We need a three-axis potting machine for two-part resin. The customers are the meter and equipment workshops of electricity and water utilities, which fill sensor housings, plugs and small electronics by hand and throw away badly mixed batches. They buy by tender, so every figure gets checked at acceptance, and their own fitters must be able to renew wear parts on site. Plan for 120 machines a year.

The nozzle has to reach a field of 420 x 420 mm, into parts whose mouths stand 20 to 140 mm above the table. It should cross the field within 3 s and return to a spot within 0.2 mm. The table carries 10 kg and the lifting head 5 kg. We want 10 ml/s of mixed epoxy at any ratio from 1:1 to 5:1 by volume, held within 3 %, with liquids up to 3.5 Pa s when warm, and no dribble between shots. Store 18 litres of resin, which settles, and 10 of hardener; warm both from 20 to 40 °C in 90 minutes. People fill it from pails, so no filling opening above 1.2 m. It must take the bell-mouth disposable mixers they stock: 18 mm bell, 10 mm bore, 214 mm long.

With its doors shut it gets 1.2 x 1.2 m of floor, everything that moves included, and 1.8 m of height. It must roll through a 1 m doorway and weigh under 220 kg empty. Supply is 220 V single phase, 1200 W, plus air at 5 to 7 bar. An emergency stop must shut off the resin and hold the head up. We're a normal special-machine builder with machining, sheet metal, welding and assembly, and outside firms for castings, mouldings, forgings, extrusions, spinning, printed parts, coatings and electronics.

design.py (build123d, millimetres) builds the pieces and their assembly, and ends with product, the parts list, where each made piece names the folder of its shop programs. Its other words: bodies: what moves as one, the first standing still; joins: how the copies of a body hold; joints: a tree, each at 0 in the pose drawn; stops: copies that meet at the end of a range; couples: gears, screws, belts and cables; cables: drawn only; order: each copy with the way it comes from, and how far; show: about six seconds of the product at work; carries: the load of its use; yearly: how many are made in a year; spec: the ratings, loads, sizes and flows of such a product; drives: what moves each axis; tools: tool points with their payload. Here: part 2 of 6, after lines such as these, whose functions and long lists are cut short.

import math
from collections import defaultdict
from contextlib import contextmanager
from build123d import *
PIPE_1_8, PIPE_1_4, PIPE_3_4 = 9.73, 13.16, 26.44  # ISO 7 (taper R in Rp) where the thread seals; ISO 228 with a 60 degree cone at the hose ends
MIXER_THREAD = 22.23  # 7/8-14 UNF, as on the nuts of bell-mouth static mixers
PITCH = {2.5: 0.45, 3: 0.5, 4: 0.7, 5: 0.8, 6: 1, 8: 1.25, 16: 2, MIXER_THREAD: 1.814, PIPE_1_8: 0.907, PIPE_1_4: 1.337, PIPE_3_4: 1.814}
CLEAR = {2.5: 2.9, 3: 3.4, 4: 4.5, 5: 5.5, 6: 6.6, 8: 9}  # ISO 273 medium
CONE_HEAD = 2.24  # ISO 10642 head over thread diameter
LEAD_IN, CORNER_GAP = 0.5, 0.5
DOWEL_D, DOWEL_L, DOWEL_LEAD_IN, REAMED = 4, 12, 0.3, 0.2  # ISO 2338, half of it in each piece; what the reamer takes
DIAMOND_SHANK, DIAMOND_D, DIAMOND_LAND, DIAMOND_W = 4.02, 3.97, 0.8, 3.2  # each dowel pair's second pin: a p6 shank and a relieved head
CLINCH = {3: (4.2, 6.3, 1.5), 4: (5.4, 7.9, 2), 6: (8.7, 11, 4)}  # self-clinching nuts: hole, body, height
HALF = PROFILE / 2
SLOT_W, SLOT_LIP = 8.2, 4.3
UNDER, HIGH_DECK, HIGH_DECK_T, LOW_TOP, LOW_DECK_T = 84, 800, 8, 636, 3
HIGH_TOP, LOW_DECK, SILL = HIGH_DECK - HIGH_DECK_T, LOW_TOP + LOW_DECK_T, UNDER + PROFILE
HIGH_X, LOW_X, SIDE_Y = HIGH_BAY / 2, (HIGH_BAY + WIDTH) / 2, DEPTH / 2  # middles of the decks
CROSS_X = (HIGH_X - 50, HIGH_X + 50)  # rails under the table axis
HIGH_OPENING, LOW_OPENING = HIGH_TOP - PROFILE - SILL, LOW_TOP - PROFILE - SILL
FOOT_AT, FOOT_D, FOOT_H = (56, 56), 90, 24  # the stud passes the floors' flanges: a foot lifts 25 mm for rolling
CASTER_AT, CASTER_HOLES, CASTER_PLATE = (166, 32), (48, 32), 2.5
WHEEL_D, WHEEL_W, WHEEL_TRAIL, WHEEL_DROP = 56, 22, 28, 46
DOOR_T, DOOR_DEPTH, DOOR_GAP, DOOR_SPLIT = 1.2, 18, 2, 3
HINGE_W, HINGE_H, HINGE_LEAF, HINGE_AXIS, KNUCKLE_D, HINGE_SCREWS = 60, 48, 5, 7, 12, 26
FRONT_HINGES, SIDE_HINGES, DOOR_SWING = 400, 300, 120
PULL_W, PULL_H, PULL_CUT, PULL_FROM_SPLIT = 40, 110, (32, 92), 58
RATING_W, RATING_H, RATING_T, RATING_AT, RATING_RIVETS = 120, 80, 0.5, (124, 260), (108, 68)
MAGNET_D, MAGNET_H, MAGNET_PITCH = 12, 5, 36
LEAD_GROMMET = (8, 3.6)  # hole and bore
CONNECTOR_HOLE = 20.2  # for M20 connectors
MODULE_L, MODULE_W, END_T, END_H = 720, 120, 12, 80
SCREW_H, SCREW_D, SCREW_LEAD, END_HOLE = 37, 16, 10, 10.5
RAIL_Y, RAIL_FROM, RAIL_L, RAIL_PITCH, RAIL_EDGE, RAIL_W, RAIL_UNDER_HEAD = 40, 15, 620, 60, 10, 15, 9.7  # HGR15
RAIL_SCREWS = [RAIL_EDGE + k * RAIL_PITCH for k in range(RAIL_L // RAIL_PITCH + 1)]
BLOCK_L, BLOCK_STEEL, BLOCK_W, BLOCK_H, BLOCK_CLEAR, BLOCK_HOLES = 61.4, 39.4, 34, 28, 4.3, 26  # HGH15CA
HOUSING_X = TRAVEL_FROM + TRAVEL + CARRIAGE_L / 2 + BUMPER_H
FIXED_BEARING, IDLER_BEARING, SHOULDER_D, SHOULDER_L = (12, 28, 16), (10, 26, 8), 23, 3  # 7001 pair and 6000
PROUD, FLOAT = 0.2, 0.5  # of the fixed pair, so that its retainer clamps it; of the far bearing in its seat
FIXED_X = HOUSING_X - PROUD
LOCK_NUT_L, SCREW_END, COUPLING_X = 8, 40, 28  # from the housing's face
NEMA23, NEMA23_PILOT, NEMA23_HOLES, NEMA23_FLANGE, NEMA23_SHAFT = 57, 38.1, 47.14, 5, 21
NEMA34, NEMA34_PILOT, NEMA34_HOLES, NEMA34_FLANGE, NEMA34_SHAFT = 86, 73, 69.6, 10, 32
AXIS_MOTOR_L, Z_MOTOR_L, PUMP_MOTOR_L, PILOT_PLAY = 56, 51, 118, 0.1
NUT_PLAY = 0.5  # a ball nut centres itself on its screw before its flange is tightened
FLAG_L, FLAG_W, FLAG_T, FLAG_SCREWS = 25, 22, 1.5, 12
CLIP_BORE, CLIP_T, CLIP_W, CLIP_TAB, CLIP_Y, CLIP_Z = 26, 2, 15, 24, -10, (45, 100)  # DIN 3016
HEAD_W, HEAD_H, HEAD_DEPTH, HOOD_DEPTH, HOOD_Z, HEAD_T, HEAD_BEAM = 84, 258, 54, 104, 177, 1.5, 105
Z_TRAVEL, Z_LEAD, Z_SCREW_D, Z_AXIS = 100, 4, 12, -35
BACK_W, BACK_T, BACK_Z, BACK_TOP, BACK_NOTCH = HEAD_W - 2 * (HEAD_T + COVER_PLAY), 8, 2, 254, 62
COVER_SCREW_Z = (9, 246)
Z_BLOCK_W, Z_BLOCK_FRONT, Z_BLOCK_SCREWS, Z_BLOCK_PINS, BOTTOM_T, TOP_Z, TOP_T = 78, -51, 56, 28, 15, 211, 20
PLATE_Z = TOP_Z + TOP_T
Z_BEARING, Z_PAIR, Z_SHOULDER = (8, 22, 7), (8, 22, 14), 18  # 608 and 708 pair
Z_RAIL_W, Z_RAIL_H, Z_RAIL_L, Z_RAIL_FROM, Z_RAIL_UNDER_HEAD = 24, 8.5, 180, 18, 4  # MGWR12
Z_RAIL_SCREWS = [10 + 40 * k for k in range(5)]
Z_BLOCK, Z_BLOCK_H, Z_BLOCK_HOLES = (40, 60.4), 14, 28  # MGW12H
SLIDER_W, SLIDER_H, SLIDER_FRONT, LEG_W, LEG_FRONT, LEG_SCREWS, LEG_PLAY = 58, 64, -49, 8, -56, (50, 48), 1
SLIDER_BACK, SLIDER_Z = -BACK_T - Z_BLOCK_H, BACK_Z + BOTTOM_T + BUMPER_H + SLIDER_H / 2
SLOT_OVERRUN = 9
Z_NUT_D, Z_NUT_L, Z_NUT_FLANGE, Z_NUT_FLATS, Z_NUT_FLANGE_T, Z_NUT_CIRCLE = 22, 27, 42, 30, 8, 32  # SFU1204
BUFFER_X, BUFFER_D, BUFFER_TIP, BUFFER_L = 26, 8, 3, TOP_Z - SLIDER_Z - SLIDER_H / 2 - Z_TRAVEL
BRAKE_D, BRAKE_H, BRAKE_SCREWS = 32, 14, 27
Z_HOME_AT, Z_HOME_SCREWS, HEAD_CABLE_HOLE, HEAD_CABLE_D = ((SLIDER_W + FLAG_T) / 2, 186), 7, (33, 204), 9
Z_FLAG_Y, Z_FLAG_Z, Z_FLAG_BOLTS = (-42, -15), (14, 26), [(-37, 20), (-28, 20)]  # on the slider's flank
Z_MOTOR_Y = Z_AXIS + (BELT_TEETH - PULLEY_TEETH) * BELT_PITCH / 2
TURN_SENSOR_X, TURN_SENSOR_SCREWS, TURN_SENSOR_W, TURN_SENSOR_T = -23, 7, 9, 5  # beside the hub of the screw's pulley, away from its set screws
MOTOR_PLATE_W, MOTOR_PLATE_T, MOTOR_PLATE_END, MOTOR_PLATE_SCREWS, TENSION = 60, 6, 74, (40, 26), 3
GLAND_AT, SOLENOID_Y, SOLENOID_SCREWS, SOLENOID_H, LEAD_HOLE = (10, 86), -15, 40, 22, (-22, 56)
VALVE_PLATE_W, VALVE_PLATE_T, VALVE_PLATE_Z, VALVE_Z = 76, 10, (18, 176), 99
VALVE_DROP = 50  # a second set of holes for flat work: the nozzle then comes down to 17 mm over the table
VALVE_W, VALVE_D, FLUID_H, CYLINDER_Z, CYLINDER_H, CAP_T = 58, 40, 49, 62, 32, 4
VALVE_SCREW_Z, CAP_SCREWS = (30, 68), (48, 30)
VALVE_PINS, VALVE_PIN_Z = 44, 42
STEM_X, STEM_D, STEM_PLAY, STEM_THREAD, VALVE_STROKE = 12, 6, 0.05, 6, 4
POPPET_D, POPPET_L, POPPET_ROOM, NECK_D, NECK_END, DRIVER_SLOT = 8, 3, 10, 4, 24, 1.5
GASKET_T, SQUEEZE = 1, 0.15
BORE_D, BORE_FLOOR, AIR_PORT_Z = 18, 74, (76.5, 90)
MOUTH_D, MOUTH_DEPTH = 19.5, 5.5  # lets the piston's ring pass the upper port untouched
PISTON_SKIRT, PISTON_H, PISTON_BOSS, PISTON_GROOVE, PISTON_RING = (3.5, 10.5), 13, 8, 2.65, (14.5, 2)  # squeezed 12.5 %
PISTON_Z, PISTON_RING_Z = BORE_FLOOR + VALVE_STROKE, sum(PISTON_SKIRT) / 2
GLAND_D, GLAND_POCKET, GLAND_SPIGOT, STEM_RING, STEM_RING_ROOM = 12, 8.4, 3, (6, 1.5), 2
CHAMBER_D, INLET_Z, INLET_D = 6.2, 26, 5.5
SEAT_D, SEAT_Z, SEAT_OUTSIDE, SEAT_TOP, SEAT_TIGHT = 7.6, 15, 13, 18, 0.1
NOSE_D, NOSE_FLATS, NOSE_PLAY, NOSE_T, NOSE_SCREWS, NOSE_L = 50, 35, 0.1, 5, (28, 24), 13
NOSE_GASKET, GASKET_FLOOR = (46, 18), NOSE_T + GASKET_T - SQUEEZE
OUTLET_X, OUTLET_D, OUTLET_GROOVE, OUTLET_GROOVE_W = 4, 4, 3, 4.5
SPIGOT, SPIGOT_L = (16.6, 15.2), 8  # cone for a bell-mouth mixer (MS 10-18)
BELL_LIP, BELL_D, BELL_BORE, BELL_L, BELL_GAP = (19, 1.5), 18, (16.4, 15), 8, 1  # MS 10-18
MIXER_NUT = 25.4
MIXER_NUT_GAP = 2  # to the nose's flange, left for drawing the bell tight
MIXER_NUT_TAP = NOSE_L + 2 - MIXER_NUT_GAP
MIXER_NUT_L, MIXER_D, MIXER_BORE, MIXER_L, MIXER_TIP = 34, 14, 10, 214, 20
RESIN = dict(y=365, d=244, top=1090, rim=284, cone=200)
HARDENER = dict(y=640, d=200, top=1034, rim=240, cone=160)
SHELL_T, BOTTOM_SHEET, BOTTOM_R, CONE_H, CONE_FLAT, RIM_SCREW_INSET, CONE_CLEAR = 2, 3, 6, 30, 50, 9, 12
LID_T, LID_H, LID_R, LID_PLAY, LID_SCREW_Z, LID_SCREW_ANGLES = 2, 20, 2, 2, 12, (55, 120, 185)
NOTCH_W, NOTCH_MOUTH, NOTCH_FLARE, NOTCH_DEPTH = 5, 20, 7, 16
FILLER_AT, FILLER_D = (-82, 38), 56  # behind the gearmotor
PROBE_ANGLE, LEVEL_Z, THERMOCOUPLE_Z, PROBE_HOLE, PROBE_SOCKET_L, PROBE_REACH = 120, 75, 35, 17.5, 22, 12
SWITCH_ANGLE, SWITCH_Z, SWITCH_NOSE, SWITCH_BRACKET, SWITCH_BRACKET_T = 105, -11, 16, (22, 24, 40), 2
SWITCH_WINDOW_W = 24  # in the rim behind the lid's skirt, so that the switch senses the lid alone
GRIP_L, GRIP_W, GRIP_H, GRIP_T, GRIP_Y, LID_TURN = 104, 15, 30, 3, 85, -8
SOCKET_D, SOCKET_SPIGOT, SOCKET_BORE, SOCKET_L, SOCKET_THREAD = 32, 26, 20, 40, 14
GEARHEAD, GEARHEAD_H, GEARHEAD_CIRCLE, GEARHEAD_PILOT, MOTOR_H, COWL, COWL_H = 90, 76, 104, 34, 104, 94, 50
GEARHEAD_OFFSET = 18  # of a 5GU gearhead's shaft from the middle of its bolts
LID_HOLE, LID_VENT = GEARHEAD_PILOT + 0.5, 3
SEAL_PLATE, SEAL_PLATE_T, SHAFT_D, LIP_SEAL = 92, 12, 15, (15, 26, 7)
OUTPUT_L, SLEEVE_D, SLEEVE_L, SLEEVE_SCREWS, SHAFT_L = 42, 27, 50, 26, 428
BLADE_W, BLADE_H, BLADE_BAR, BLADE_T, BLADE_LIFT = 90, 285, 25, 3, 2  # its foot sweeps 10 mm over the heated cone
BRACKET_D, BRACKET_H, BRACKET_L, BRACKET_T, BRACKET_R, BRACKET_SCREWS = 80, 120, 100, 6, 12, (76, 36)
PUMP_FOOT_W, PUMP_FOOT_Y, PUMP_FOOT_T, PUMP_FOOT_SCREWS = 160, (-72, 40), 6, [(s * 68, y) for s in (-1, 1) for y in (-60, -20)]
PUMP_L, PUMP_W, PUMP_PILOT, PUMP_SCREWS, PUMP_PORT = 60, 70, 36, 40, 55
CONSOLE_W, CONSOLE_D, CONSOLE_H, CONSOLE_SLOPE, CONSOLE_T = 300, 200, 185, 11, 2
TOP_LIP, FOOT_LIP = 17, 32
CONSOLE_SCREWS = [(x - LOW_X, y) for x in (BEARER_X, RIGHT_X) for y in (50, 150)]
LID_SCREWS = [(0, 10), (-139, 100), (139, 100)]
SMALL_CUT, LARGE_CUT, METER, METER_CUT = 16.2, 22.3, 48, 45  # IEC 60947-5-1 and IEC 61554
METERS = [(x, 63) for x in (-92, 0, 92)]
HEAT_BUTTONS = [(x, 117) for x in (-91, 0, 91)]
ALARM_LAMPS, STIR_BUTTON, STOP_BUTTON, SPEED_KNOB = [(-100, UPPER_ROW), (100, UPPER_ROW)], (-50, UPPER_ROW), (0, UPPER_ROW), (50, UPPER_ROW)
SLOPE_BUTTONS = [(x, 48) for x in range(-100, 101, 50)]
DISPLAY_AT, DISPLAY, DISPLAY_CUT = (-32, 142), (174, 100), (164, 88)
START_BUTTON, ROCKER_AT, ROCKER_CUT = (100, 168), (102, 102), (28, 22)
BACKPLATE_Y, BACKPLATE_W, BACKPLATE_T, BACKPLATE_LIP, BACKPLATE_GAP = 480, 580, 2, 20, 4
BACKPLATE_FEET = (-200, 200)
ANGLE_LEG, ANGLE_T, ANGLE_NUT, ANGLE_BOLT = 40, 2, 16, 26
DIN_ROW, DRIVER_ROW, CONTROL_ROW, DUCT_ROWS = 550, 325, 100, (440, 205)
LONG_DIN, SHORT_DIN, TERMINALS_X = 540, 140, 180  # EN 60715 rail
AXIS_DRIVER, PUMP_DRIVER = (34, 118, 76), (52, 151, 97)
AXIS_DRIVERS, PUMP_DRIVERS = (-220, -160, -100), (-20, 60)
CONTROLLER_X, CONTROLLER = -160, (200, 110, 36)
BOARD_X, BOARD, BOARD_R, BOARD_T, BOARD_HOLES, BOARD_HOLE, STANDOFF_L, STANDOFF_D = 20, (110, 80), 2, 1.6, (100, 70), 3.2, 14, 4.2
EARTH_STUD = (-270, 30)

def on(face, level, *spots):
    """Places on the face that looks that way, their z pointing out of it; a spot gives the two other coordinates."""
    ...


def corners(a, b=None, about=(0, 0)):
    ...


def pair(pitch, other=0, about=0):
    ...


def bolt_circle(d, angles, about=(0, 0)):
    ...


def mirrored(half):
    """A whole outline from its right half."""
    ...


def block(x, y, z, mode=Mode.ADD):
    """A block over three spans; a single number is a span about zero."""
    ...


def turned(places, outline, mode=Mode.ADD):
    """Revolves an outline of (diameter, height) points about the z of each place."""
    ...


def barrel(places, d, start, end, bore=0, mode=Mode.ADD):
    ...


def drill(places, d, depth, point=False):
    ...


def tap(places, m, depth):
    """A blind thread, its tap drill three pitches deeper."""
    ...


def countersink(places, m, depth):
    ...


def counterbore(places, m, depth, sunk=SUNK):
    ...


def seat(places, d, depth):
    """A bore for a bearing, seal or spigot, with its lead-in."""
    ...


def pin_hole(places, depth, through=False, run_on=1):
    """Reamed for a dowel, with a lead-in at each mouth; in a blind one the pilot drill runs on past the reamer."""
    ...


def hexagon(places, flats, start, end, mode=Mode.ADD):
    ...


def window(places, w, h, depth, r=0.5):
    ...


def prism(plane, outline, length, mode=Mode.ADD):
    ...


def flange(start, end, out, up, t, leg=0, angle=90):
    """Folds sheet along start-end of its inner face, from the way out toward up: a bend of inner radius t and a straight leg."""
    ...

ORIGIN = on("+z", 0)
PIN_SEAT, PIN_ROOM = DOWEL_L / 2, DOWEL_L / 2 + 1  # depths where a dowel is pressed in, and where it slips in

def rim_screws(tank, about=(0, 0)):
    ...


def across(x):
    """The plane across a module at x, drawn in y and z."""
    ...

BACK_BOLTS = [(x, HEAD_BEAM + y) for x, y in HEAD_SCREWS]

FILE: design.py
BOTTOM_BOLTS, TOP_BOLTS = pair(Z_BLOCK_SCREWS, BACK_Z + BOTTOM_T / 2), pair(Z_BLOCK_SCREWS, TOP_Z + TOP_T / 2)
BOTTOM_PINS, TOP_PINS = pair(Z_BLOCK_PINS, BACK_Z + BOTTOM_T / 2), pair(Z_BLOCK_PINS, TOP_Z + TOP_T / 2)
Z_HOME_BOLTS = pair(Z_HOME_SCREWS, Z_HOME_AT[1], Z_HOME_AT[0])
COVER_BOLTS = [(-BACK_T / 2, z) for z in COVER_SCREW_Z]
MOTOR_PLATE_BOLTS = corners(*MOTOR_PLATE_SCREWS, (0, Z_AXIS + 4))
TURN_SENSOR_BOLTS = pair(TURN_SENSOR_SCREWS, Z_AXIS, TURN_SENSOR_X)
Z_NUT_SCREWS = bolt_circle(Z_NUT_CIRCLE, (30, 150, 210, 330))


def make_back_plate():
    with BuildPart() as part:
        with BuildSketch(Plane.XZ):
            Polygon(*mirrored([(BACK_W / 2, BACK_Z), (BACK_W / 2, BACK_TOP), (BACK_NOTCH / 2, BACK_TOP), (BACK_NOTCH / 2, PLATE_Z - 4)]), align=None)
            fillet([v for v in vertices() if abs(v.Y - PLATE_Z + 4) < 1], 4)
        extrude(amount=BACK_T)
        countersink(on("-y", -BACK_T, *BACK_BOLTS), 5, BACK_T)
        drill(on("+y", 0, *BOTTOM_BOLTS, *TOP_BOLTS), CLEAR[5], BACK_T)
        pin_hole(on("+y", 0, *BOTTOM_PINS, *TOP_PINS), BACK_T, through=True)
        drill(on("+y", 0, *((0, Z_RAIL_FROM + z) for z in Z_RAIL_SCREWS)), 4, BACK_T)
        drill(on("+y", 0, *Z_HOME_BOLTS), 3, BACK_T)
        drill(on("+y", 0, HEAD_CABLE_HOLE), HEAD_CABLE_D, BACK_T)
        tap(on("+x", BACK_W / 2, *COVER_BOLTS) + on("-x", -BACK_W / 2, *COVER_BOLTS), 3, 5.5)
    return part.part


def make_bottom_block():
    top = BACK_Z + BOTTOM_T
    with BuildPart() as part:
        block(Z_BLOCK_W, (Z_BLOCK_FRONT, -BACK_T), (BACK_Z, top))
        seat(on("+z", top, (0, Z_AXIS)), Z_BEARING[1], Z_BEARING[2])
        drill(on("+z", top, (0, Z_AXIS)), Z_SHOULDER, Z_BEARING[2] + 3)
        tap(on("+y", -BACK_T, *BOTTOM_BOLTS), 5, 10)
        pin_hole(on("+y", -BACK_T, *BOTTOM_PINS), PIN_SEAT)
    return part.part


def make_top_block():
    with BuildPart() as part:
        block(Z_BLOCK_W, (Z_BLOCK_FRONT, -BACK_T), (TOP_Z, PLATE_Z))
        seat(on("+z", PLATE_Z, (0, Z_AXIS)), Z_PAIR[1], Z_PAIR[2])
        drill(on("+z", PLATE_Z, (0, Z_AXIS)), Z_SHOULDER, TOP_T)
        tap(on("+y", -BACK_T, *TOP_BOLTS), 5, 10)
        pin_hole(on("+y", -BACK_T, *TOP_PINS), PIN_SEAT)
        tap(on("+z", PLATE_Z, *MOTOR_PLATE_BOLTS), 4, 8)
        tap(on("-z", TOP_Z, *pair(2 * BUFFER_X, Z_AXIS)), 4, 7)
        tap(on("-z", TOP_Z, *pair(BRAKE_SCREWS, Z_AXIS)), 2.5, 5.5)
    return part.part


def make_motor_plate():
    """Keeps the bearing pair in its seat and carries the NEMA 23 motor in slots, to tension the belt."""
    with BuildPart() as part:
        with BuildSketch():
            with Locations((0, (Z_BLOCK_FRONT + MOTOR_PLATE_END) / 2)):
                RectangleRounded(MOTOR_PLATE_W + 1, MOTOR_PLATE_END - Z_BLOCK_FRONT, 3)
            with Locations((0, Z_MOTOR_Y)):
                SlotCenterToCenter(TENSION, NEMA23_PILOT + 0.5, rotation=90, mode=Mode.SUBTRACT)
            with Locations(*corners(NEMA23_HOLES, about=(0, Z_MOTOR_Y))):
                SlotCenterToCenter(TENSION, CLEAR[4], rotation=90, mode=Mode.SUBTRACT)
        extrude(amount=MOTOR_PLATE_T)
        drill(on("-z", 0, (0, Z_AXIS)), Z_SHOULDER, MOTOR_PLATE_T)
        drill(on("-z", 0, *MOTOR_PLATE_BOLTS), CLEAR[4], MOTOR_PLATE_T)
        drill(on("-z", 0, *TURN_SENSOR_BOLTS), 3, MOTOR_PLATE_T)
    return part.part


def make_slider():
    with BuildPart() as part:
        block(SLIDER_W, (SLIDER_FRONT, SLIDER_BACK), SLIDER_H)
        for s in (-1, 1):
            block((s * (SLIDER_W / 2 - LEG_W), s * SLIDER_W / 2), (LEG_FRONT, SLIDER_FRONT), SLIDER_H)
        seat(on("+z", SLIDER_H / 2, (0, Z_AXIS)), Z_NUT_D + NUT_PLAY, Z_NUT_L + 1)
        drill(on("+z", SLIDER_H / 2, (0, Z_AXIS)), Z_SCREW_D + 2, SLIDER_H)
        tap(on("+z", SLIDER_H / 2, *((x, Z_AXIS + y) for x, y in Z_NUT_SCREWS)), 4, 9)
        counterbore(on("-y", SLIDER_FRONT, *corners(Z_BLOCK_HOLES)), 3, SLIDER_BACK - SLIDER_FRONT, 2)
        tap(on("-y", LEG_FRONT, *corners(*LEG_SCREWS)), 4, 9)
        pin_hole(on("-y", LEG_FRONT, *pair(LEG_SCREWS[0])), PIN_SEAT)
        tap(on("+x", SLIDER_W / 2, *Z_FLAG_BOLTS), 3, 6)
    return part.part


def make_lift_flag():
    """Breaks the home switch's beam 6 mm before the buffers."""
    with BuildPart() as part:
        block((0, FLAG_T), Z_FLAG_Y, Z_FLAG_Z)
        drill(on("+x", FLAG_T, *Z_FLAG_BOLTS), CLEAR[3], FLAG_T)
    return part.part


def make_head_cover():
    t, x, front = HEAD_T, HEAD_W / 2 - 2 * HEAD_T, -HEAD_DEPTH
    top, slot_l = HEAD_H - 2 * t, SLIDER_H + Z_TRAVEL + 2 * SLOT_OVERRUN
    cheek = [(front + 2 * t, 0), (0, 0), (0, HEAD_H), (front + 4 * t, HEAD_H), (front + 4 * t, top), (front + 2 * t, top)]
    with BuildPart() as part:
        block(2 * x, (front, front + t), (0, top))
        for s in (-1, 1):
            flange((s * x, front + t, 0), (s * x, front + t, top), (s, 0, 0), (0, 1, 0), t)
            prism(Plane.YZ.offset(s * (HEAD_W - t) / 2 - t / 2), cheek, t)
        flange((-x, front + t, top), (x, front + t, top), (0, 0, 1), (0, 1, 0), t, 2 * t)
        block(HEAD_W - 2 * t - 2 * CORNER_GAP, (front + 4 * t, 0), (HEAD_H - t, HEAD_H))
        window(on("-y", front, *pair(LEG_SCREWS[0], SLIDER_Z + Z_TRAVEL / 2)), LEG_W + 2 * LEG_PLAY, slot_l, t, 1)
        drill(on("+x", HEAD_W / 2, *COVER_BOLTS), CLEAR[3], HEAD_W)
        drill(on("+z", HEAD_H, *pair(SOLENOID_SCREWS, SOLENOID_Y)), CLINCH[3][0], t)
    return part.part


def make_head_hood():
    """Over the lift motor; welded to the cover and ground flush."""
    t, x, rear, under = HEAD_T, HEAD_W / 2 - 2 * HEAD_T, HOOD_DEPTH - 2 * HEAD_T, HEAD_H - HEAD_T
    with BuildPart() as part:
        block(2 * x, (0, rear), (under, HEAD_H))
        for s in (-1, 1):
            flange((s * x, 0, under), (s * x, rear, under), (s, 0, 0), (0, 0, -1), t, under - t - HOOD_Z)
        flange((-x, rear, under), (x, rear, under), (0, 1, 0), (0, 0, -1), t, under - t - HOOD_Z)
        drill(on("+z", HEAD_H, GLAND_AT), CONNECTOR_HOLE, t)
        drill(on("+z", HEAD_H, LEAD_HOLE), LEAD_GROMMET[0], t)  # for the solenoid's lead
    return part.part


def make_valve_plate():
    with BuildPart() as part:
        block(VALVE_PLATE_W, (LEG_FRONT - VALVE_PLATE_T, LEG_FRONT), VALVE_PLATE_Z)
        counterbore(on("-y", LEG_FRONT - VALVE_PLATE_T, *corners(*LEG_SCREWS, (0, SLIDER_Z))), 4, VALVE_PLATE_T)
        pin_hole(on("+y", LEG_FRONT, *pair(LEG_SCREWS[0], SLIDER_Z)), VALVE_PLATE_T, through=True)
        for level in (VALVE_Z, VALVE_Z - VALVE_DROP):
            drill(on("+y", LEG_FRONT, *((0, level + z) for z in VALVE_SCREW_Z)), 5, VALVE_PLATE_T)
            pin_hole(on("+y", LEG_FRONT, *pair(VALVE_PINS, level + VALVE_PIN_Z)), VALVE_PLATE_T, through=True)
    return part.part


# ================================================================ Twin valve
STEMS = pair(2 * STEM_X)
NOSE_BOLTS = corners(*NOSE_SCREWS)
POCKET_DEPTH = GLAND_SPIGOT + STEM_RING_ROOM


def flanks(z):
    return on("-x", -VALVE_W / 2, (0, z)) + on("+x", VALVE_W / 2, (0, z))


def make_fluid_block():
    core = round(PIPE_1_8 - PITCH[PIPE_1_8], 1)
    with BuildPart() as part:
        block(VALVE_W, VALVE_D, (0, FLUID_H))
        seat(on("+z", FLUID_H, *STEMS), GLAND_POCKET, POCKET_DEPTH)
        drill(on("+z", FLUID_H, *STEMS), CHAMBER_D, FLUID_H)
        block(VALVE_W, NOSE_FLATS + NOSE_PLAY, (0, NOSE_T), Mode.SUBTRACT)  # the nose seats on this slot's floor; its walls take the mixer nut's torque
        block(VALVE_W, NOSE_GASKET[1] + 1, (NOSE_T, GASKET_FLOOR), Mode.SUBTRACT)
        seat(on("-z", GASKET_FLOOR, *STEMS), SEAT_OUTSIDE, SEAT_TOP - GASKET_FLOOR)
        tap(on("-z", NOSE_T, *NOSE_BOLTS), 4, 8)
        pin_hole(on("+y", VALVE_D / 2, *pair(VALVE_PINS, VALVE_PIN_Z)), PIN_SEAT)
        drill(flanks(INLET_Z), PIPE_1_8, 8)  # Rp1/8 inlets
        drill(flanks(INLET_Z), core, 10, point=True)
        drill(flanks(INLET_Z), INLET_D, VALVE_W / 2 - STEM_X)
        counterbore(on("-y", -VALVE_D / 2, (0, VALVE_SCREW_Z[0])), 5, VALVE_D, 2)
    return part.part


def make_cylinder_block():
    top = CYLINDER_Z + CYLINDER_H
    with BuildPart() as part:
        block(VALVE_W, VALVE_D, (CYLINDER_Z, top))
        drill(on("+z", top, *STEMS), MOUTH_D, MOUTH_DEPTH)
        seat(on("+z", top - MOUTH_DEPTH, *STEMS), BORE_D, top - MOUTH_DEPTH - BORE_FLOOR)
        seat(on("-z", CYLINDER_Z, *STEMS), GLAND_POCKET, POCKET_DEPTH)
        drill(on("-z", CYLINDER_Z, *STEMS), CHAMBER_D, BORE_FLOOR - CYLINDER_Z)
        for z in AIR_PORT_Z:  # M5 air ports
            tap(flanks(z), 5, 4)
            drill(flanks(z), 2, VALVE_W / 2 - STEM_X)
        tap(on("+z", top, *corners(*CAP_SCREWS)), 3, 7)
        counterbore(on("-y", -VALVE_D / 2, (0, VALVE_SCREW_Z[1])), 5, VALVE_D, 2)
    return part.part


def cap(t):
    with BuildSketch() as outline:
        RectangleRounded(VALVE_W, VALVE_D, 0.5)
    extrude(outline.sketch, t)


def make_cylinder_cap():
    with BuildPart() as part:
        cap(CAP_T)
        countersink(on("+z", CAP_T, *corners(*CAP_SCREWS)), 3, CAP_T)
    return part.part


def make_cap_gasket():
    with BuildPart() as part:
        cap(GASKET_T)
        drill(on("-z", 0, *STEMS), MOUTH_D, GASKET_T)
        drill(on("-z", 0, *corners(*CAP_SCREWS)), CLEAR[3], GASKET_T)
    return part.part


def make_nose_gasket():
    """Lies round both seats, in a channel that sets its squeeze."""
    with BuildPart() as part:
        with BuildSketch():
            RectangleRounded(*NOSE_GASKET, 2)
        extrude(amount=GASKET_T)
        drill(on("-z", 0, *STEMS), SEAT_OUTSIDE + 0.2, GASKET_T)
    return part.part


SEAT_LINE = [(POPPET_ROOM, NOSE_T), (POPPET_ROOM, SEAT_Z), (SEAT_D, SEAT_Z), (CHAMBER_D, SEAT_Z + (SEAT_D - CHAMBER_D) / 2)]


def make_valve_seat():
    """A PTFE sleeve that the nose keeps in; the poppet shuts on its cone, and it is renewed when worn."""
    d = SEAT_OUTSIDE + SEAT_TIGHT
    with BuildPart() as part:
        turned(ORIGIN, [*SEAT_LINE, (CHAMBER_D, SEAT_TOP), (d - 1, SEAT_TOP), (d, SEAT_TOP - LEAD_IN), (d, NOSE_T)])
    return part.part


def make_stem_gland():
    gap, spigot = CYLINDER_Z - FLUID_H, GLAND_POCKET - STEM_PLAY
    half = [(GLAND_D, gap / 2), (spigot, gap / 2), (spigot, gap / 2 + GLAND_SPIGOT - 0.3), (spigot - 0.6, gap / 2 + GLAND_SPIGOT), (STEM_D, gap / 2 + GLAND_SPIGOT)]
    with BuildPart() as part:
        turned(ORIGIN, [*half, *((d, -z) for d, z in reversed(half))])
    return part.part


STEM_Z = SEAT_Z - (POPPET_D - SEAT_D) / 2 - POPPET_L
STEM_L = PISTON_Z - STEM_Z
POPPET_LINE = [(POPPET_D - 0.6, 0), (POPPET_D, 0.3), (POPPET_D, POPPET_L), (NECK_D, POPPET_L + (POPPET_D - NECK_D) / 2), (NECK_D, NECK_END - 3), (STEM_D - STEM_PLAY, NECK_END)]


def make_valve_stem():
    """Its poppet opens downward; rising to shut, it sucks 0.1 ml back from the mixer."""
    d, end = STEM_D - STEM_PLAY, STEM_L + STEM_THREAD
    with BuildPart() as part:
        turned(ORIGIN, [(0, 0), *POPPET_LINE, (d, STEM_L - LEAD_IN), (d - 1, STEM_L), (3, STEM_L), (3, STEM_L + 1.5), (4, STEM_L + 1.5), (4, end - 0.5), (3, end), (0, end)])
        block(DRIVER_SLOT, POPPET_D, (0, DRIVER_SLOT), Mode.SUBTRACT)
    return part.part


def make_piston():
    """Its lower boss lands on the cylinder's floor, with both air ports left open."""
    d, (under, over), low, high = BORE_D - 2 * STEM_PLAY, PISTON_SKIRT, PISTON_RING_Z - PISTON_GROOVE / 2, PISTON_RING_Z + PISTON_GROOVE / 2
    with BuildPart() as part:
        turned(ORIGIN, [(0, 0), (PISTON_BOSS, 0), (PISTON_BOSS, under), (d - 1, under), (d, under + LEAD_IN), (d, low), (PISTON_RING[0], low), (PISTON_RING[0], high), (d, high),
                        (d, over), (PISTON_BOSS, over), (PISTON_BOSS, PISTON_H), (0, PISTON_H)])
        tap(on("-z", 0), 4, STEM_THREAD + 1)
        block(DRIVER_SLOT, PISTON_BOSS, (PISTON_H - DRIVER_SLOT, PISTON_H), Mode.SUBTRACT)
    return part.part


def make_nose():
    """Leads the two streams side by side into the mixer."""
    relief, end = round(MIXER_THREAD - 2.6, 1), -NOSE_L - SPIGOT_L
    with BuildPart() as part:
        turned(ORIGIN, [(0, NOSE_T), (NOSE_D, NOSE_T), (NOSE_D, 0), (relief, 0), (relief, -3), (MIXER_THREAD, -3), (MIXER_THREAD, 1 - NOSE_L), (MIXER_THREAD - 2, -NOSE_L),
                        (SPIGOT[0], -NOSE_L), (SPIGOT[1], end), (0, end)])
        block(NOSE_D, NOSE_FLATS, (end, NOSE_T), Mode.INTERSECT)
        with BuildSketch(Plane.XY.offset(NOSE_T)):
            with Locations(*pair(STEM_X + OUTLET_X)):
                SlotCenterToCenter(STEM_X - OUTLET_X, OUTLET_GROOVE_W)
        extrude(amount=-OUTLET_GROOVE, mode=Mode.SUBTRACT)
        drill(on("+z", NOSE_T, *pair(2 * OUTLET_X)), OUTLET_D, NOSE_T - end)
        countersink(on("-z", 0, *NOSE_BOLTS), 4, NOSE_T)
    return part.part


MIXER_NUT_ROOM, MIXER_NUT_CORE = NOSE_L + BELL_GAP + BELL_L - MIXER_NUT_GAP, round(MIXER_THREAD - PITCH[MIXER_THREAD], 1)
MIXER_NUT_LINE = [(MIXER_NUT_CORE, 0), (MIXER_NUT_CORE, -MIXER_NUT_ROOM), (BELL_D, -MIXER_NUT_ROOM), (MIXER_D + 0.5, 1 - MIXER_NUT_ROOM - BELL_L)]
MIXER_NUT_BLANK = [(0, 0), (MIXER_NUT - 0.5, 0), (MIXER_NUT + 5, -1.6), (MIXER_NUT + 5, 1.6 - MIXER_NUT_L), (MIXER_NUT - 0.5, -MIXER_NUT_L), (0, -MIXER_NUT_L)]


def make_mixer_nut():
    """Its cone draws the mixer's bell onto the spigot; it stands clear of the nose's flange, so all its pull goes into the bell."""
    with BuildPart() as part:
        hexagon(ORIGIN, MIXER_NUT, -MIXER_NUT_L, 0)
        turned(ORIGIN, MIXER_NUT_BLANK, Mode.INTERSECT)
        drill(ORIGIN, MIXER_THREAD, MIXER_NUT_TAP)
        turned(ORIGIN, [(0, 0), *MIXER_NUT_LINE, (MIXER_D + 0.5, -MIXER_NUT_L), (0, -MIXER_NUT_L)], Mode.SUBTRACT)
    return part.part


# ================================================================ Tanks, stirrer and pump brackets
def spun(inside, radius, t):
    """A spun piece about z, from the line of its inside."""
    with BuildSketch(Plane.XZ, mode=Mode.PRIVATE) as section:
        with BuildLine():
            FilletPolyline(*inside, radius=radius)
            offset(amount=t, side=Side.RIGHT)
        make_face()
    revolve(section.sketch, Axis.Z)


def cone_line(tank):
    return [(SOCKET_SPIGOT / 2, 0), (CONE_FLAT / 2, 0), (tank["cone"] / 2, CONE_H), (tank["rim"] / 2, CONE_H)]


def lid_line(tank, hole):
    r = tank["d"] / 2 + LID_PLAY
    return [(hole / 2, 0), (r, 0), (r, LID_H - LID_T)]


def shell_h(tank):
    return tank["top"] - LID_T - LOW_DECK - BOTTOM_SHEET


def radial(d, z, angles):
    return [Rot(0, 0, a) * on("+x", d / 2, (0, z))[0] for a in angles]


def tank_bottom(tank):
    with BuildPart() as part:
        spun(cone_line(tank), BOTTOM_R, BOTTOM_SHEET)
        drill(on("+z", CONE_H, *rim_screws(tank)), CLEAR[6], BOTTOM_SHEET)
    return part.part


def probe_places(tank):
    """Level switch and thermocouple, on the tank's far side."""
    return [radial(tank["d"], z, [PROBE_ANGLE])[0] for z in (LEVEL_Z, THERMOCOUPLE_Z)]


# The lid's pins drop into the flared notches and take the stirrer's torque
NOTCH = mirrored([(NOTCH_MOUTH / 2, 0), (NOTCH_W / 2, -NOTCH_FLARE), (NOTCH_W / 2, -NOTCH_DEPTH)])
SWITCH_WINDOW = mirrored([(SWITCH_WINDOW_W / 2, 0), (SWITCH_WINDOW_W / 2, -NOTCH_DEPTH)])
RESIN_NOTCHES = [*((angle, NOTCH) for angle in LID_SCREW_ANGLES), (SWITCH_ANGLE, SWITCH_WINDOW)]


def tank_shell(tank, notches=()):
    with BuildPart() as part:
        barrel(ORIGIN, tank["d"], 0, shell_h(tank), tank["d"] - 2 * SHELL_T)
        drill(probe_places(tank), PROBE_HOLE, SHELL_T + 1)
        for angle, outline in notches:
            prism(Plane(radial(tank["d"], shell_h(tank), [angle])[0]), outline, -SHELL_T - 1, Mode.SUBTRACT)
    return part.part


def make_resin_bottom():
    return tank_bottom(RESIN)


def make_hardener_bottom():
    return tank_bottom(HARDENER)


def make_resin_shell():
    return tank_shell(RESIN, RESIN_NOTCHES)


def make_hardener_shell():
    return tank_shell(HARDENER)


GEARHEAD_BOLTS = bolt_circle(GEARHEAD_CIRCLE, (45, 135, 225, 315))
LID_BOLTS = [(x, y - GEARHEAD_OFFSET) for x, y in GEARHEAD_BOLTS]


def make_resin_lid():
    """Drawn as it is spun, its skirt up."""
    with BuildPart() as part:
        spun(lid_line(RESIN, LID_HOLE), LID_R, LID_T)
        drill(on("+z", 0, *((x, -y) for x, y in LID_BOLTS)), CLEAR[6], LID_T)
        drill(on("+z", 0, (FILLER_AT[0], -FILLER_AT[1])), FILLER_D, LID_T)
        drill(radial(RESIN["d"] + 2 * (LID_PLAY + LID_T), LID_SCREW_Z, [-a for a in LID_SCREW_ANGLES]), CLINCH[4][0], LID_T + 1)
    return part.part


def make_hardener_lid():
    with BuildPart() as part:
        spun(lid_line(HARDENER, LID_VENT), LID_R, LID_T)
    return part.part


def make_lid_grip():
    t, x, y = GRIP_T, GRIP_L / 2 - 2 * GRIP_T, GRIP_W / 2
    with BuildPart() as part:
        block(2 * x, GRIP_W, (0, t))
        for s in (-1, 1):
            flange((s * x, -y, t), (s * x, y, t), (s, 0, 0), (0, 0, 1), t, GRIP_H - 2 * t)
    return part.part


def make_switch_bracket():
    """Welded to the resin shell (x = 0), it holds the lid switch to the lid's skirt; z = 0 is the lid's top."""
    t, (reach, w, h) = SWITCH_BRACKET_T, SWITCH_BRACKET
    with BuildPart() as part:
        block((reach - t, reach), w, (2 * t - h, 0))
        flange((reach - t, -w / 2, 2 * t - h), (reach - t, w / 2, 2 * t - h), (0, 0, -1), (-1, 0, 0), t, reach - 2 * t)
        drill(on("+x", reach, (0, SWITCH_Z)), 12.5, t)
    return part.part


def make_outlet_socket():
    neck, relief = SOCKET_THREAD - SOCKET_L, PIPE_3_4 - 2.8
    with BuildPart() as part:  # R3/4 at its lower end
        turned(ORIGIN, [(SOCKET_BORE, BOTTOM_SHEET), (SOCKET_SPIGOT - 0.2, BOTTOM_SHEET), (SOCKET_SPIGOT - 0.2, 0), (SOCKET_D, 0), (SOCKET_D, neck + 3), (relief, neck + 3),
                        (relief, neck), (PIPE_3_4, neck), (PIPE_3_4, 1.4 - SOCKET_L), (relief, -SOCKET_L), (SOCKET_BORE, -SOCKET_L)])
    return part.part


def make_seal_plate():
    with BuildPart() as part:
        with BuildSketch():
            with Locations((0, -GEARHEAD_OFFSET)):
                RectangleRounded(SEAL_PLATE, SEAL_PLATE, 8)
        extrude(amount=-SEAL_PLATE_T)
        drill(ORIGIN, SHAFT_D + 3, SEAL_PLATE_T)
        seat(ORIGIN, LIP_SEAL[1], LIP_SEAL[2])
        drill(on("+z", 0, *LID_BOLTS), 6, SEAL_PLATE_T)
    return part.part


SLEEVE_BOLTS = [(0, z) for z, _ in pair(SLEEVE_SCREWS)]


def make_shaft_sleeve():
    with BuildPart() as part:
        barrel(ORIGIN, SLEEVE_D, -SLEEVE_L / 2, SLEEVE_L / 2, SHAFT_D)
        seat(on("+z", SLEEVE_L / 2) + on("-z", -SLEEVE_L / 2), SHAFT_D, 2)
        drill(on("+x", SLEEVE_D / 2, *SLEEVE_BOLTS), 6, SLEEVE_D / 2)
    return part.part


FLAT_L, FLAT_DEPTH = 22, 1  # for the set screws


def make_stirrer_shaft():
    d = SHAFT_D - STEM_PLAY
    with BuildPart() as part:
        turned(ORIGIN, [(0, 0), (d - 1, 0), (d, -LEAD_IN), (d, -SLEEVE_L / 2), (SHAFT_D, -SLEEVE_L / 2), (SHAFT_D, -SHAFT_L), (0, -SHAFT_L)])
        block((SHAFT_D / 2 - FLAT_DEPTH, SHAFT_D), SHAFT_D, (-FLAT_L, 0), Mode.SUBTRACT)
    return part.part


def make_stirrer_blade():
    """A gate whose foot follows the tank's cone."""
    slope, knee, inner = 2 * CONE_H / (RESIN["cone"] - CONE_FLAT), (CONE_FLAT - SHAFT_D) / 2, BLADE_W - BLADE_BAR
    with BuildPart() as part:
        with BuildSketch():
            Polygon((0, 0), (knee, 0), (BLADE_W, slope * (BLADE_W - knee)), (BLADE_W, BLADE_H), (0, BLADE_H), (0, BLADE_H - BLADE_BAR), (inner, BLADE_H - BLADE_BAR),
                    (inner, BLADE_BAR + slope * (inner - knee)), (knee, BLADE_BAR), (0, BLADE_BAR), align=None)
            fillet([v for v in vertices() if v.X > 1], 8)
        extrude(amount=BLADE_T)
    return part.part

def make_pump_bracket():
    """A length of box tube: NEMA 34 motor on one wall, pump on the other, coupling inside."""
    with BuildPart() as part:
        with BuildSketch(Plane.YZ):
            RectangleRounded(BRACKET_D, BRACKET_H, BRACKET_R)
            RectangleRounded(BRACKET_D - 2 * BRACKET_T, BRACKET_H - 2 * BRACKET_T, BRACKET_R - BRACKET_T, mode=Mode.SUBTRACT)
        extrude(amount=BRACKET_L / 2, both=True)
        seat(on("-y", -BRACKET_D / 2), NEMA34_PILOT + PILOT_PLAY, BRACKET_T)
        drill(on("-y", -BRACKET_D / 2, *corners(NEMA34_HOLES)), 6, BRACKET_T)
        seat(on("+y", BRACKET_D / 2), PUMP_PILOT + PILOT_PLAY, BRACKET_T)
        drill(on("+y", BRACKET_D / 2, *corners(PUMP_SCREWS)), CLEAR[6], BRACKET_T)
        drill(on("-z", -BRACKET_H / 2, *corners(*BRACKET_SCREWS)), 6, BRACKET_T)
    return part.part


def make_pump_foot():
    """Screwed down from above, so that a pump set slides out whole through the side doors."""
    with BuildPart() as part:
        with BuildSketch():
            with Locations((0, sum(PUMP_FOOT_Y) / 2)):
                RectangleRounded(PUMP_FOOT_W, PUMP_FOOT_Y[1] - PUMP_FOOT_Y[0], 6)
        extrude(amount=PUMP_FOOT_T)
        countersink(on("-z", 0, *corners(*BRACKET_SCREWS)), 6, PUMP_FOOT_T)
        drill(on("-z", 0, *PUMP_FOOT_SCREWS), CLEAR[6] + 0.4, PUMP_FOOT_T)
    return part.part


# ================================================================ Console and backplate
SLOPE = Plane((0, 0, CONSOLE_H), x_dir=(1, 0, 0), z_dir=(0, -math.sin(math.radians(CONSOLE_SLOPE)), math.cos(math.radians(CONSOLE_SLOPE))))


def under_slope(y, below):
    """Height of the line that lies so far below the lid's outer face."""
    return CONSOLE_H + y * math.tan(math.radians(CONSOLE_SLOPE)) - below / math.cos(math.radians(CONSOLE_SLOPE))


def make_console_shell():
    """Front and sides in one piece, with lips for the deck and mitred lips for the lid."""
    t, x, rear = CONSOLE_T, CONSOLE_W / 2 - 2 * CONSOLE_T, CONSOLE_D - CONSOLE_T
    top, lip, lips = under_slope(2 * t, 3 * t), TOP_LIP - 2 * t, SLOPE.offset(-2 * t)
    near, far = (SLOPE.to_local_coords(Vector(0, y, under_slope(y, 3 * t))).Y for y in (2 * t, rear - 2 * t))
    with BuildPart() as part:
        block(2 * x, (0, t), (0, top))
        flange((1 - x, t, top), (x - 1, t, top), (0, 0, 1), (0, 1, 0), t, angle=90 - CONSOLE_SLOPE)
        prism(lips, mirrored([(x - 1, near), (x - 1 - lip, near + lip)]), t)
        for s in (-1, 1):
            inner = s * (CONSOLE_W / 2 - t)
            flange((s * x, t, 2 * t), (s * x, t, top), (s, 0, 0), (0, 1, 0), t)
            prism(Plane.YZ.offset(inner + (s - 1) * t / 2), [(2 * t, 2 * t), (rear, 2 * t), (rear, under_slope(rear, 3 * t)), (2 * t, top)], t)
            flange(*((inner, y, 2 * t) for y in (2 * t + 1, rear)), (0, 0, -1), (-s, 0, 0), t, FOOT_LIP - 2 * t)
            flange(*(SLOPE.from_local_coords((inner, y, -3 * t)) for y in (near + 1, far)), SLOPE.z_dir, (-s, 0, 0), t)
            prism(lips, [(s * x, near + 1), (s * x, far), (s * (x - lip), far), (s * (x - lip), near + 1 + lip)][::s], t)
        drill(on("-z", 0, *CONSOLE_SCREWS), CLEAR[6], t)
        drill([SLOPE.location * place for place in on("+z", 0, *LID_SCREWS)], CLINCH[3][0], 3 * t)
        window(on("-y", 0, *METERS), METER_CUT, METER_CUT, t, 0.2)
        drill(on("-y", 0, *HEAT_BUTTONS, *ALARM_LAMPS, STIR_BUTTON, SPEED_KNOB), SMALL_CUT, t)
        drill(on("-y", 0, STOP_BUTTON), LARGE_CUT, t)
    return part.part


def make_console_lid():
    """Slope and back in one piece, drawn with the slope level."""
    t, x, a = CONSOLE_T, CONSOLE_W / 2, math.radians(CONSOLE_SLOPE)
    length = (CONSOLE_D - 2 * t - 2 * t * math.sin(a)) / math.cos(a)
    with BuildPart() as part:
        block(CONSOLE_W, (0, length), (-t, 0))
        flange((-x, length, -t), (x, length, -t), (0, 1, 0), (0, 0, -1), t, CONSOLE_H + length * math.sin(a) - 2 * t * math.cos(a) - 1, 90 + CONSOLE_SLOPE)
        drill(on("+z", 0, *LID_SCREWS), CLEAR[3], t)
        drill(on("+z", 0, *SLOPE_BUTTONS), SMALL_CUT, t)
        drill(on("+z", 0, START_BUTTON), LARGE_CUT, t)
        window(on("+z", 0, DISPLAY_AT), *DISPLAY_CUT, t, 0.2)
        window(on("+z", 0, ROCKER_AT), *ROCKER_CUT, t, 0.2)
    return part.part


def din_screws(length):
    return [-length / 2 + 10, *([0] if length > 300 else []), length / 2 - 10]


def ears(size):
    """The two mounting holes of an upright driver."""
    return [(0, s * (size[1] / 2 - 5)) for s in (-1, 1)]


CONTROLLER_EARS = corners(CONTROLLER[0] - 10, CONTROLLER[1] - 20)
BACKPLATE_NUTS = ([(x, DIN_ROW) for x in din_screws(LONG_DIN)] + [(TERMINALS_X + x, CONTROL_ROW) for x in din_screws(SHORT_DIN)]
                  + [(x, DRIVER_ROW + y) for row, size in ((AXIS_DRIVERS, AXIS_DRIVER), (PUMP_DRIVERS, PUMP_DRIVER)) for x in row for _, y in ears(size)]
                  + [(CONTROLLER_X + x, CONTROL_ROW + y) for x, y in CONTROLLER_EARS])
BOARD_POSTS = corners(*BOARD_HOLES, (BOARD_X, CONTROL_ROW))
BACKPLATE_BOLTS = [(x, ANGLE_NUT) for x in BACKPLATE_FEET] + [(x - HIGH_X, HIGH_OPENING - ANGLE_NUT) for x in CROSS_X]


def make_backplate_angle():
    """The backplate lies on its face z = 0; its foot (y = 0) is screwed to the floor or a cross rail."""
    t, x = ANGLE_T, ANGLE_LEG / 2
    with BuildPart() as part:
        block(ANGLE_LEG, (2 * t, ANGLE_LEG), (0, t))
        flange((-x, 2 * t, t), (x, 2 * t, t), (0, -1, 0), (0, 0, 1), t, ANGLE_LEG - 2 * t)
        drill(on("-z", 0, (0, ANGLE_NUT)), CLINCH[6][0], t)
        drill(on("-y", 0, (0, ANGLE_BOLT)), CLEAR[6], t)
    return part.part


def make_backplate():
    """Screwed on from the front, it comes out through the doors with all its gear."""
    t, x, (low, high) = BACKPLATE_T, BACKPLATE_W / 2 - 2 * BACKPLATE_T, (BACKPLATE_GAP, HIGH_OPENING - BACKPLATE_GAP)
    with BuildPart() as part:
        block(2 * x, (low, high), (-t, 0))
        for s in (-1, 1):
            flange((s * x, low, -t), (s * x, high, -t), (s, 0, 0), (0, 0, -1), t, BACKPLATE_LIP - 2 * t)
        drill(on("+z", 0, *BACKPLATE_BOLTS), CLEAR[6] + 1.4, t)
        drill(on("+z", 0, *BACKPLATE_NUTS), CLINCH[4][0], t)
        drill(on("+z", 0, *BOARD_POSTS), STANDOFF_D, t)
        drill(on("+z", 0, EARTH_STUD), CLEAR[6], t)
    return part.part


def make_interface_board():
    with BuildPart() as part:
        with BuildSketch():
            RectangleRounded(*BOARD, BOARD_R)
        extrude(amount=BOARD_T)
        drill(on("-z", 0, *corners(*BOARD_HOLES)), BOARD_HOLE, BOARD_T)
    return part.part


# ================================================================ Bought: fasteners and frame fittings
SCREW_STANDARDS = {"Cap": "ISO4762", "Button": "ISO7380", "Countersunk": "ISO10642", "Set": "ISO4026"}
CAP_HEAD = {2.5: 4.5, 3: 5.5, 4: 7, 5: 8.5, 6: 10, 8: 13}
BUTTON_HEAD = {3: 5.7, 4: 7.6, 5: 9.5, 6: 10.5, 8: 14}
NUT_SIZES = {3: (5.5, 2.4), 4: (7, 3.2), 6: (10, 5.2), 16: (24, 14.8)}


def make_screw(kind, m, length):
    shank = [(0, -length), (0.8 * m, -length), (m, 0.1 * m - length)]
    head = {"Cap": lambda: [(m, 0), (CAP_HEAD[m], 0), (CAP_HEAD[m], 0.9 * m), (CAP_HEAD[m] - 0.2 * m, m)],
            "Button": lambda: [(m, 0), (BUTTON_HEAD[m], 0), (BUTTON_HEAD[m], 0.08 * m), (0.85 * BUTTON_HEAD[m], 0.28 * m), (0.75 * m, 0.55 * m)],
            "Countersunk": lambda: [(m, (1 - CONE_HEAD) * m / 2), (CONE_HEAD * m, 0)],
            "Set": lambda: [(m, 0)]}[kind]()
    top = head[-1][1]
    with BuildPart() as part:
        turned(ORIGIN, [*shank, *head, (0, top)])
        hexagon(ORIGIN, (0.8 if kind == "Cap" else 0.55) * m, top - 0.4 * m, top, Mode.SUBTRACT)
    return part.part


def make_dowel():
    with BuildPart() as part:
        turned(ORIGIN, [(0, 0), (DOWEL_D - 0.8, 0), (DOWEL_D, 0.4), (DOWEL_D, DOWEL_L - 0.4), (DOWEL_D - 0.8, DOWEL_L), (0, DOWEL_L)])
    return part.part


def make_diamond_pin():
    """Its head bears on two lands only, and gives along x."""
    land, tip = DIAMOND_LAND / 2, DIAMOND_W / 2
    with BuildPart() as part:
        turned(ORIGIN, [(0, 0), (DOWEL_D - 0.8, 0), (DIAMOND_SHANK, 0.4), (DIAMOND_SHANK, PIN_SEAT), (DIAMOND_D, PIN_SEAT), (DIAMOND_D, DOWEL_L - 0.4), (DIAMOND_D - 0.8, DOWEL_L), (0, DOWEL_L)])
        for s in (-1, 1):
            relief = [(s * land, DIAMOND_D / 2), (s * tip, 0), (s * land, -DIAMOND_D / 2), (s * DOWEL_D, -DIAMOND_D / 2), (s * DOWEL_D, DIAMOND_D / 2)]
            prism(Plane.XY.offset(PIN_SEAT), relief, DOWEL_L - PIN_SEAT, Mode.SUBTRACT)
    return part.part


def hex_nut(m, flats, height):
    with BuildPart() as part:
        hexagon(ORIGIN, flats, 0, height)
        drill(on("-z", 0), m, height)
    return part.part


def make_nut(m):
    return hex_nut(m, *NUT_SIZES[m])


def make_clinch_nut(m):
    shank, d, height = CLINCH[m]
    with BuildPart() as part:
        turned(ORIGIN, [(m, -0.9), (shank, -0.9), (shank, 0), (d, 0), (d, height), (m, height)])
    return part.part


def make_hammer_nut():
    with BuildPart() as part:
        block(18, 7.8, (-7.5, -SLOT_LIP))
        barrel(ORIGIN, 7.6, -SLOT_LIP, -1)
        drill(ORIGIN, 6, 8)
    return part.part


def make_slot_strip(length):
    """PVC cover strip for an 8 mm slot, running along y."""
    x = SLOT_W / 2
    with BuildPart() as part:
        prism(Plane.XZ, mirrored([(x, 0), (x, -SLOT_LIP), (x + 0.4, -SLOT_LIP), (x - 0.3, -5.5), (x - 1, -5.5), (x - 1, -1)]), -length)
    return part.part


def make_foot_pad():
    with BuildPart() as part:
        turned(ORIGIN, [(0, 0), (FOOT_D - 2, 0), (FOOT_D, 2), (FOOT_D, 9), (FOOT_D - 8, 13), (44, FOOT_H - 2), (38, FOOT_H), (16, FOOT_H), (16, 10), (0, 10)])
        drill(on("+z", FOOT_H, *pair(64)), 11, FOOT_H)
    return part.part


def make_foot_stud():
    with BuildPart() as part:
        barrel(ORIGIN, 16, 10, UNDER + 6)
        hexagon(ORIGIN, 22, FOOT_H, FOOT_H + 12)
    return part.part


def caster_fork(braked):
    cheek = [(16, -12), (14, -22), (8 - WHEEL_TRAIL, -WHEEL_DROP - 7), (-7 - WHEEL_TRAIL, -WHEEL_DROP - 7), (-9 - WHEEL_TRAIL, -WHEEL_DROP + 2), (-24, -12)]
    with BuildPart() as part:
        block(64, 48, (-CASTER_PLATE, 0))
        barrel(ORIGIN, 36, -12, -CASTER_PLATE)
        block(WHEEL_W + 7, (-24, 16), (-14.5, -12))
        for s in (-1, 1):
            prism(Plane.YZ.offset(s * (WHEEL_W / 2 + 2.25) - 1.25), cheek, 2.5)
        axle = on("+x", 0, (-WHEEL_TRAIL, -WHEEL_DROP))
        barrel(axle, 8, -WHEEL_W / 2 - 9, WHEEL_W / 2 + 9)
        hexagon(axle, 13, WHEEL_W / 2 + 3.5, WHEEL_W / 2 + 8)
        turned(axle, [(0, -WHEEL_W / 2 - 3.5), (15, -WHEEL_W / 2 - 3.5), (14, -WHEEL_W / 2 - 6), (8, -WHEEL_W / 2 - 9), (0, -WHEEL_W / 2 - 9)])
        if braked:
            prism(Plane.YZ.offset(-15), [(-22, -12), (-48, -16), (-72, -30), (-71, -32), (-47, -18.5), (-22, -14.5)], 30)
        drill(on("+z", 0, *corners(*CASTER_HOLES)), CLEAR[6], CASTER_PLATE)
    return part.part


def make_caster_fork():
    return caster_fork(False)


def make_braked_caster_fork():
    return caster_fork(True)


def make_caster_wheel():
    half = [(WHEEL_D, 4), (WHEEL_D - 3, 9), (WHEEL_D - 9, WHEEL_W / 2), (42, WHEEL_W / 2), (41, WHEEL_W / 2 - 1), (40, WHEEL_W / 2), (32, WHEEL_W / 2), (30, 8), (16, 8), (16, WHEEL_W / 2 + 0.9), (8.1, WHEEL_W / 2 + 0.9)]
    with BuildPart() as part:
        turned(on("+x", 0, (-WHEEL_TRAIL, -WHEEL_DROP)), [*half, *((d, -z) for d, z in reversed(half))])
    return part.part


def hinge_leaf(side, knuckles):
    """A leaf on that side of the pin, with its knuckles' spans."""
    pin = on("+y", 0, (0, -HINGE_AXIS))
    block((side * (KNUCKLE_D / 2 + 0.4), side * HINGE_W / 2), HINGE_H, (-HINGE_LEAF, 0))
    for span in knuckles:
        barrel(pin, KNUCKLE_D, *span)
        block((side, side * KNUCKLE_D), span, (-HINGE_LEAF, 0))
    drill(on("+z", 0, *((side * HALF, y) for y, _ in pair(HINGE_SCREWS))), CLEAR[6], HINGE_LEAF)
    return pin


def make_hinge_frame_leaf():
    with BuildPart() as part:
        pin = hinge_leaf(-1, [(-HINGE_H / 2, -8.1), (8.1, HINGE_H / 2)])
        barrel(pin, 5, -9, 9)
    return part.part


def make_hinge_door_leaf():
    reach = 8.5
    stop = 180 + math.degrees(math.asin((HINGE_AXIS - HINGE_LEAF) / reach)) - DOOR_SWING
    nose = [bolt_circle(2 * r, [-a], (0, -HINGE_AXIS))[0] for r, a in ((3, stop - 25), (reach, stop), (5, stop - 55))]
    with BuildPart() as part:
        pin = hinge_leaf(1, [(-8, 8)])
        prism(Plane.XZ.offset(-8), nose, 16)
        barrel(pin, 5.1, -9, 9, mode=Mode.SUBTRACT)
    return part.part


def snap_body(w, h, depth, t):
    """The part of a panel fitting that passes through a w x h cut-out in sheet t, with a barb on each side."""
    block(w - 0.2, h - 0.2, (-depth, 0))
    for s in (-1, 1):
        prism(Plane.XZ.offset(-h / 4), [(s * (w / 2 - 0.5), -t), (s * (w / 2 + 0.4), -t), (s * (w / 2 - 0.5), -t - 5)], h / 2)


def make_door_pull():
    w, h = PULL_CUT
    with BuildPart() as part:
        with BuildSketch():
            RectangleRounded(PULL_W, PULL_H, 2)
        extrude(amount=2.5, taper=30)
        snap_body(w - 0.2, h - 0.2, 14, DOOR_T)
        window(on("+z", 2.5), w - 3.4, h - 3.4, 15, 3)
    return part.part


def make_rivet():
    grip = RATING_T + DOOR_T
    with BuildPart() as part:
        turned(ORIGIN, [(0, 1.8), (3.2, 1.3), (5.2, 0), (3, 0), (3, -grip), (5.2, -grip), (3.2, -grip - 1.3), (0, -grip - 1.8)])
    return part.part


def make_magnet():
    with BuildPart() as part:
        barrel(ORIGIN, MAGNET_D, 0, MAGNET_H)
    return part.part


def make_bushing(hole, t):
    bore = hole - 3.2
    with BuildPart() as part:
        turned(ORIGIN, [(bore, 1.5), (hole + 4, 1.5), (hole + 4, 0), (hole - 0.2, 0), (hole - 0.2, -t), (hole + 0.8, -t), (hole - 0.8, -t - 3), (bore, -t - 3)])
        with PolarLocations(0, 4, angular_range=180):  # slits between its fingers
            Box(hole + 2, 1.5, t + 3, align=(Align.CENTER, Align.CENTER, Align.MAX), mode=Mode.SUBTRACT)
    return part.part


def make_line_clip():
    """Rubber-lined; its tab lies on the face x = 0."""
    r = CLIP_BORE / 2 + CLIP_T
    with BuildPart() as part:
        barrel(on("+z", 0, (r, 0)), 2 * r, -CLIP_W / 2, CLIP_W / 2, CLIP_BORE)
        block((0, CLIP_T), (0, CLIP_TAB + 8), CLIP_W)
        drill(on("+x", CLIP_T, (CLIP_TAB, 0)), CLEAR[6], CLIP_T)
    return part.part


def make_cable_tie(bore):
    with BuildPart() as part:
        barrel(ORIGIN, bore + 2.4, -1.8, 1.8, bore)
        block((bore / 2 + 0.5, bore / 2 + 5), 6, 6)
    return part.part


def make_grommet(hole, bore, t):
    with BuildPart() as part:
        turned(ORIGIN, [(bore, 2), (hole + 2, 2), (hole + 3, 0), (hole, 0), (hole, -t), (hole + 1.6, -t), (hole, -t - 2), (bore, -t - 2)])
    return part.part


# ================================================================ Bought: guides, screws, bearings and motors
RAIL_SECTION = [(7.5, 0), (7.5, 4), (5.5, 6), (5.5, 9), (7.5, 11), (7.5, 13.5), (6, 15)]
Z_RAIL_SECTION = [(Z_RAIL_W / 2 - groove, z) for groove, z in ((0, 0), (0, 4.5), (1, 5.5), (0, 6.5), (0, Z_RAIL_H))]


def guide_way(section):
    """The room that a rail takes in its block."""
    return mirrored([(x + 0.04, z + 0.04 * (z == section[-1][1])) for x, z in section])


def make_guide_rail():
    with BuildPart() as part:
        prism(across(0), mirrored(RAIL_SECTION), RAIL_L)
        holes = on("+z", RAIL_W, *((x, 0) for x in RAIL_SCREWS))
        drill(holes, 7.5, RAIL_W - RAIL_UNDER_HEAD)
        drill(holes, CLEAR[4], RAIL_W)
    return part.part


def make_guide_block():
    with BuildPart() as part:
        block(BLOCK_STEEL, BLOCK_W, (BLOCK_CLEAR, BLOCK_H))
        prism(across(-BLOCK_L / 2), guide_way(RAIL_SECTION), BLOCK_L, Mode.SUBTRACT)
        drill(on("+z", BLOCK_H, *corners(BLOCK_HOLES)), 4, 5.5)
    return part.part


def make_block_seals():
    """Both end caps, and the bottom seals between them."""
    with BuildPart() as part:
        block(BLOCK_L, BLOCK_W - 1, (BLOCK_CLEAR - 1, BLOCK_H - 1))
        block(BLOCK_STEEL, BLOCK_W, (BLOCK_CLEAR, BLOCK_H), Mode.SUBTRACT)
        prism(across(-BLOCK_L / 2), guide_way(RAIL_SECTION), BLOCK_L, Mode.SUBTRACT)
    return part.part


def make_wide_rail():
    with BuildPart() as part:
        prism(across(0), mirrored(Z_RAIL_SECTION), Z_RAIL_L)
        holes = on("+z", Z_RAIL_H, *((x, 0) for x in Z_RAIL_SCREWS))
        drill(holes, 8, Z_RAIL_H - Z_RAIL_UNDER_HEAD)
        drill(holes, CLEAR[4], Z_RAIL_H)
    return part.part


def make_wide_guide_block():
    w, length = Z_BLOCK
    with BuildPart() as part:
        block(length, w, (3.4, Z_BLOCK_H))
        prism(across(-length / 2), guide_way(Z_RAIL_SECTION), length, Mode.SUBTRACT)
        drill(on("+z", Z_BLOCK_H, *corners(Z_BLOCK_HOLES)), 3, 3.6)
    return part.part


def stepped(*steps):
    """A shaft's outline from (diameter, from, to) steps, its ends chamfered."""
    (d0, z0, _), (d1, _, z1) = steps[0], steps[-1]
    outline = [spot for d, start, end in steps for spot in ((d, start), (d, end))]
    return [(0, z0), (d0 - 1, z0), (d0, z0 + LEAD_IN), *outline[1:-1], (d1, z1 - LEAD_IN), (d1 - 1, z1), (0, z1)]


LOCK_X = FIXED_X + FIXED_BEARING[2]


def make_ball_screw():
    with BuildPart() as part:
        turned(ORIGIN, stepped((IDLER_BEARING[0], END_T - IDLER_BEARING[2], END_T + FLOAT), (SCREW_D, END_T + FLOAT, FIXED_X),
                               (FIXED_BEARING[0], FIXED_X, LOCK_X + LOCK_NUT_L + 2), (10, LOCK_X + LOCK_NUT_L + 2, HOUSING_X + SCREW_END)))
    return part.part
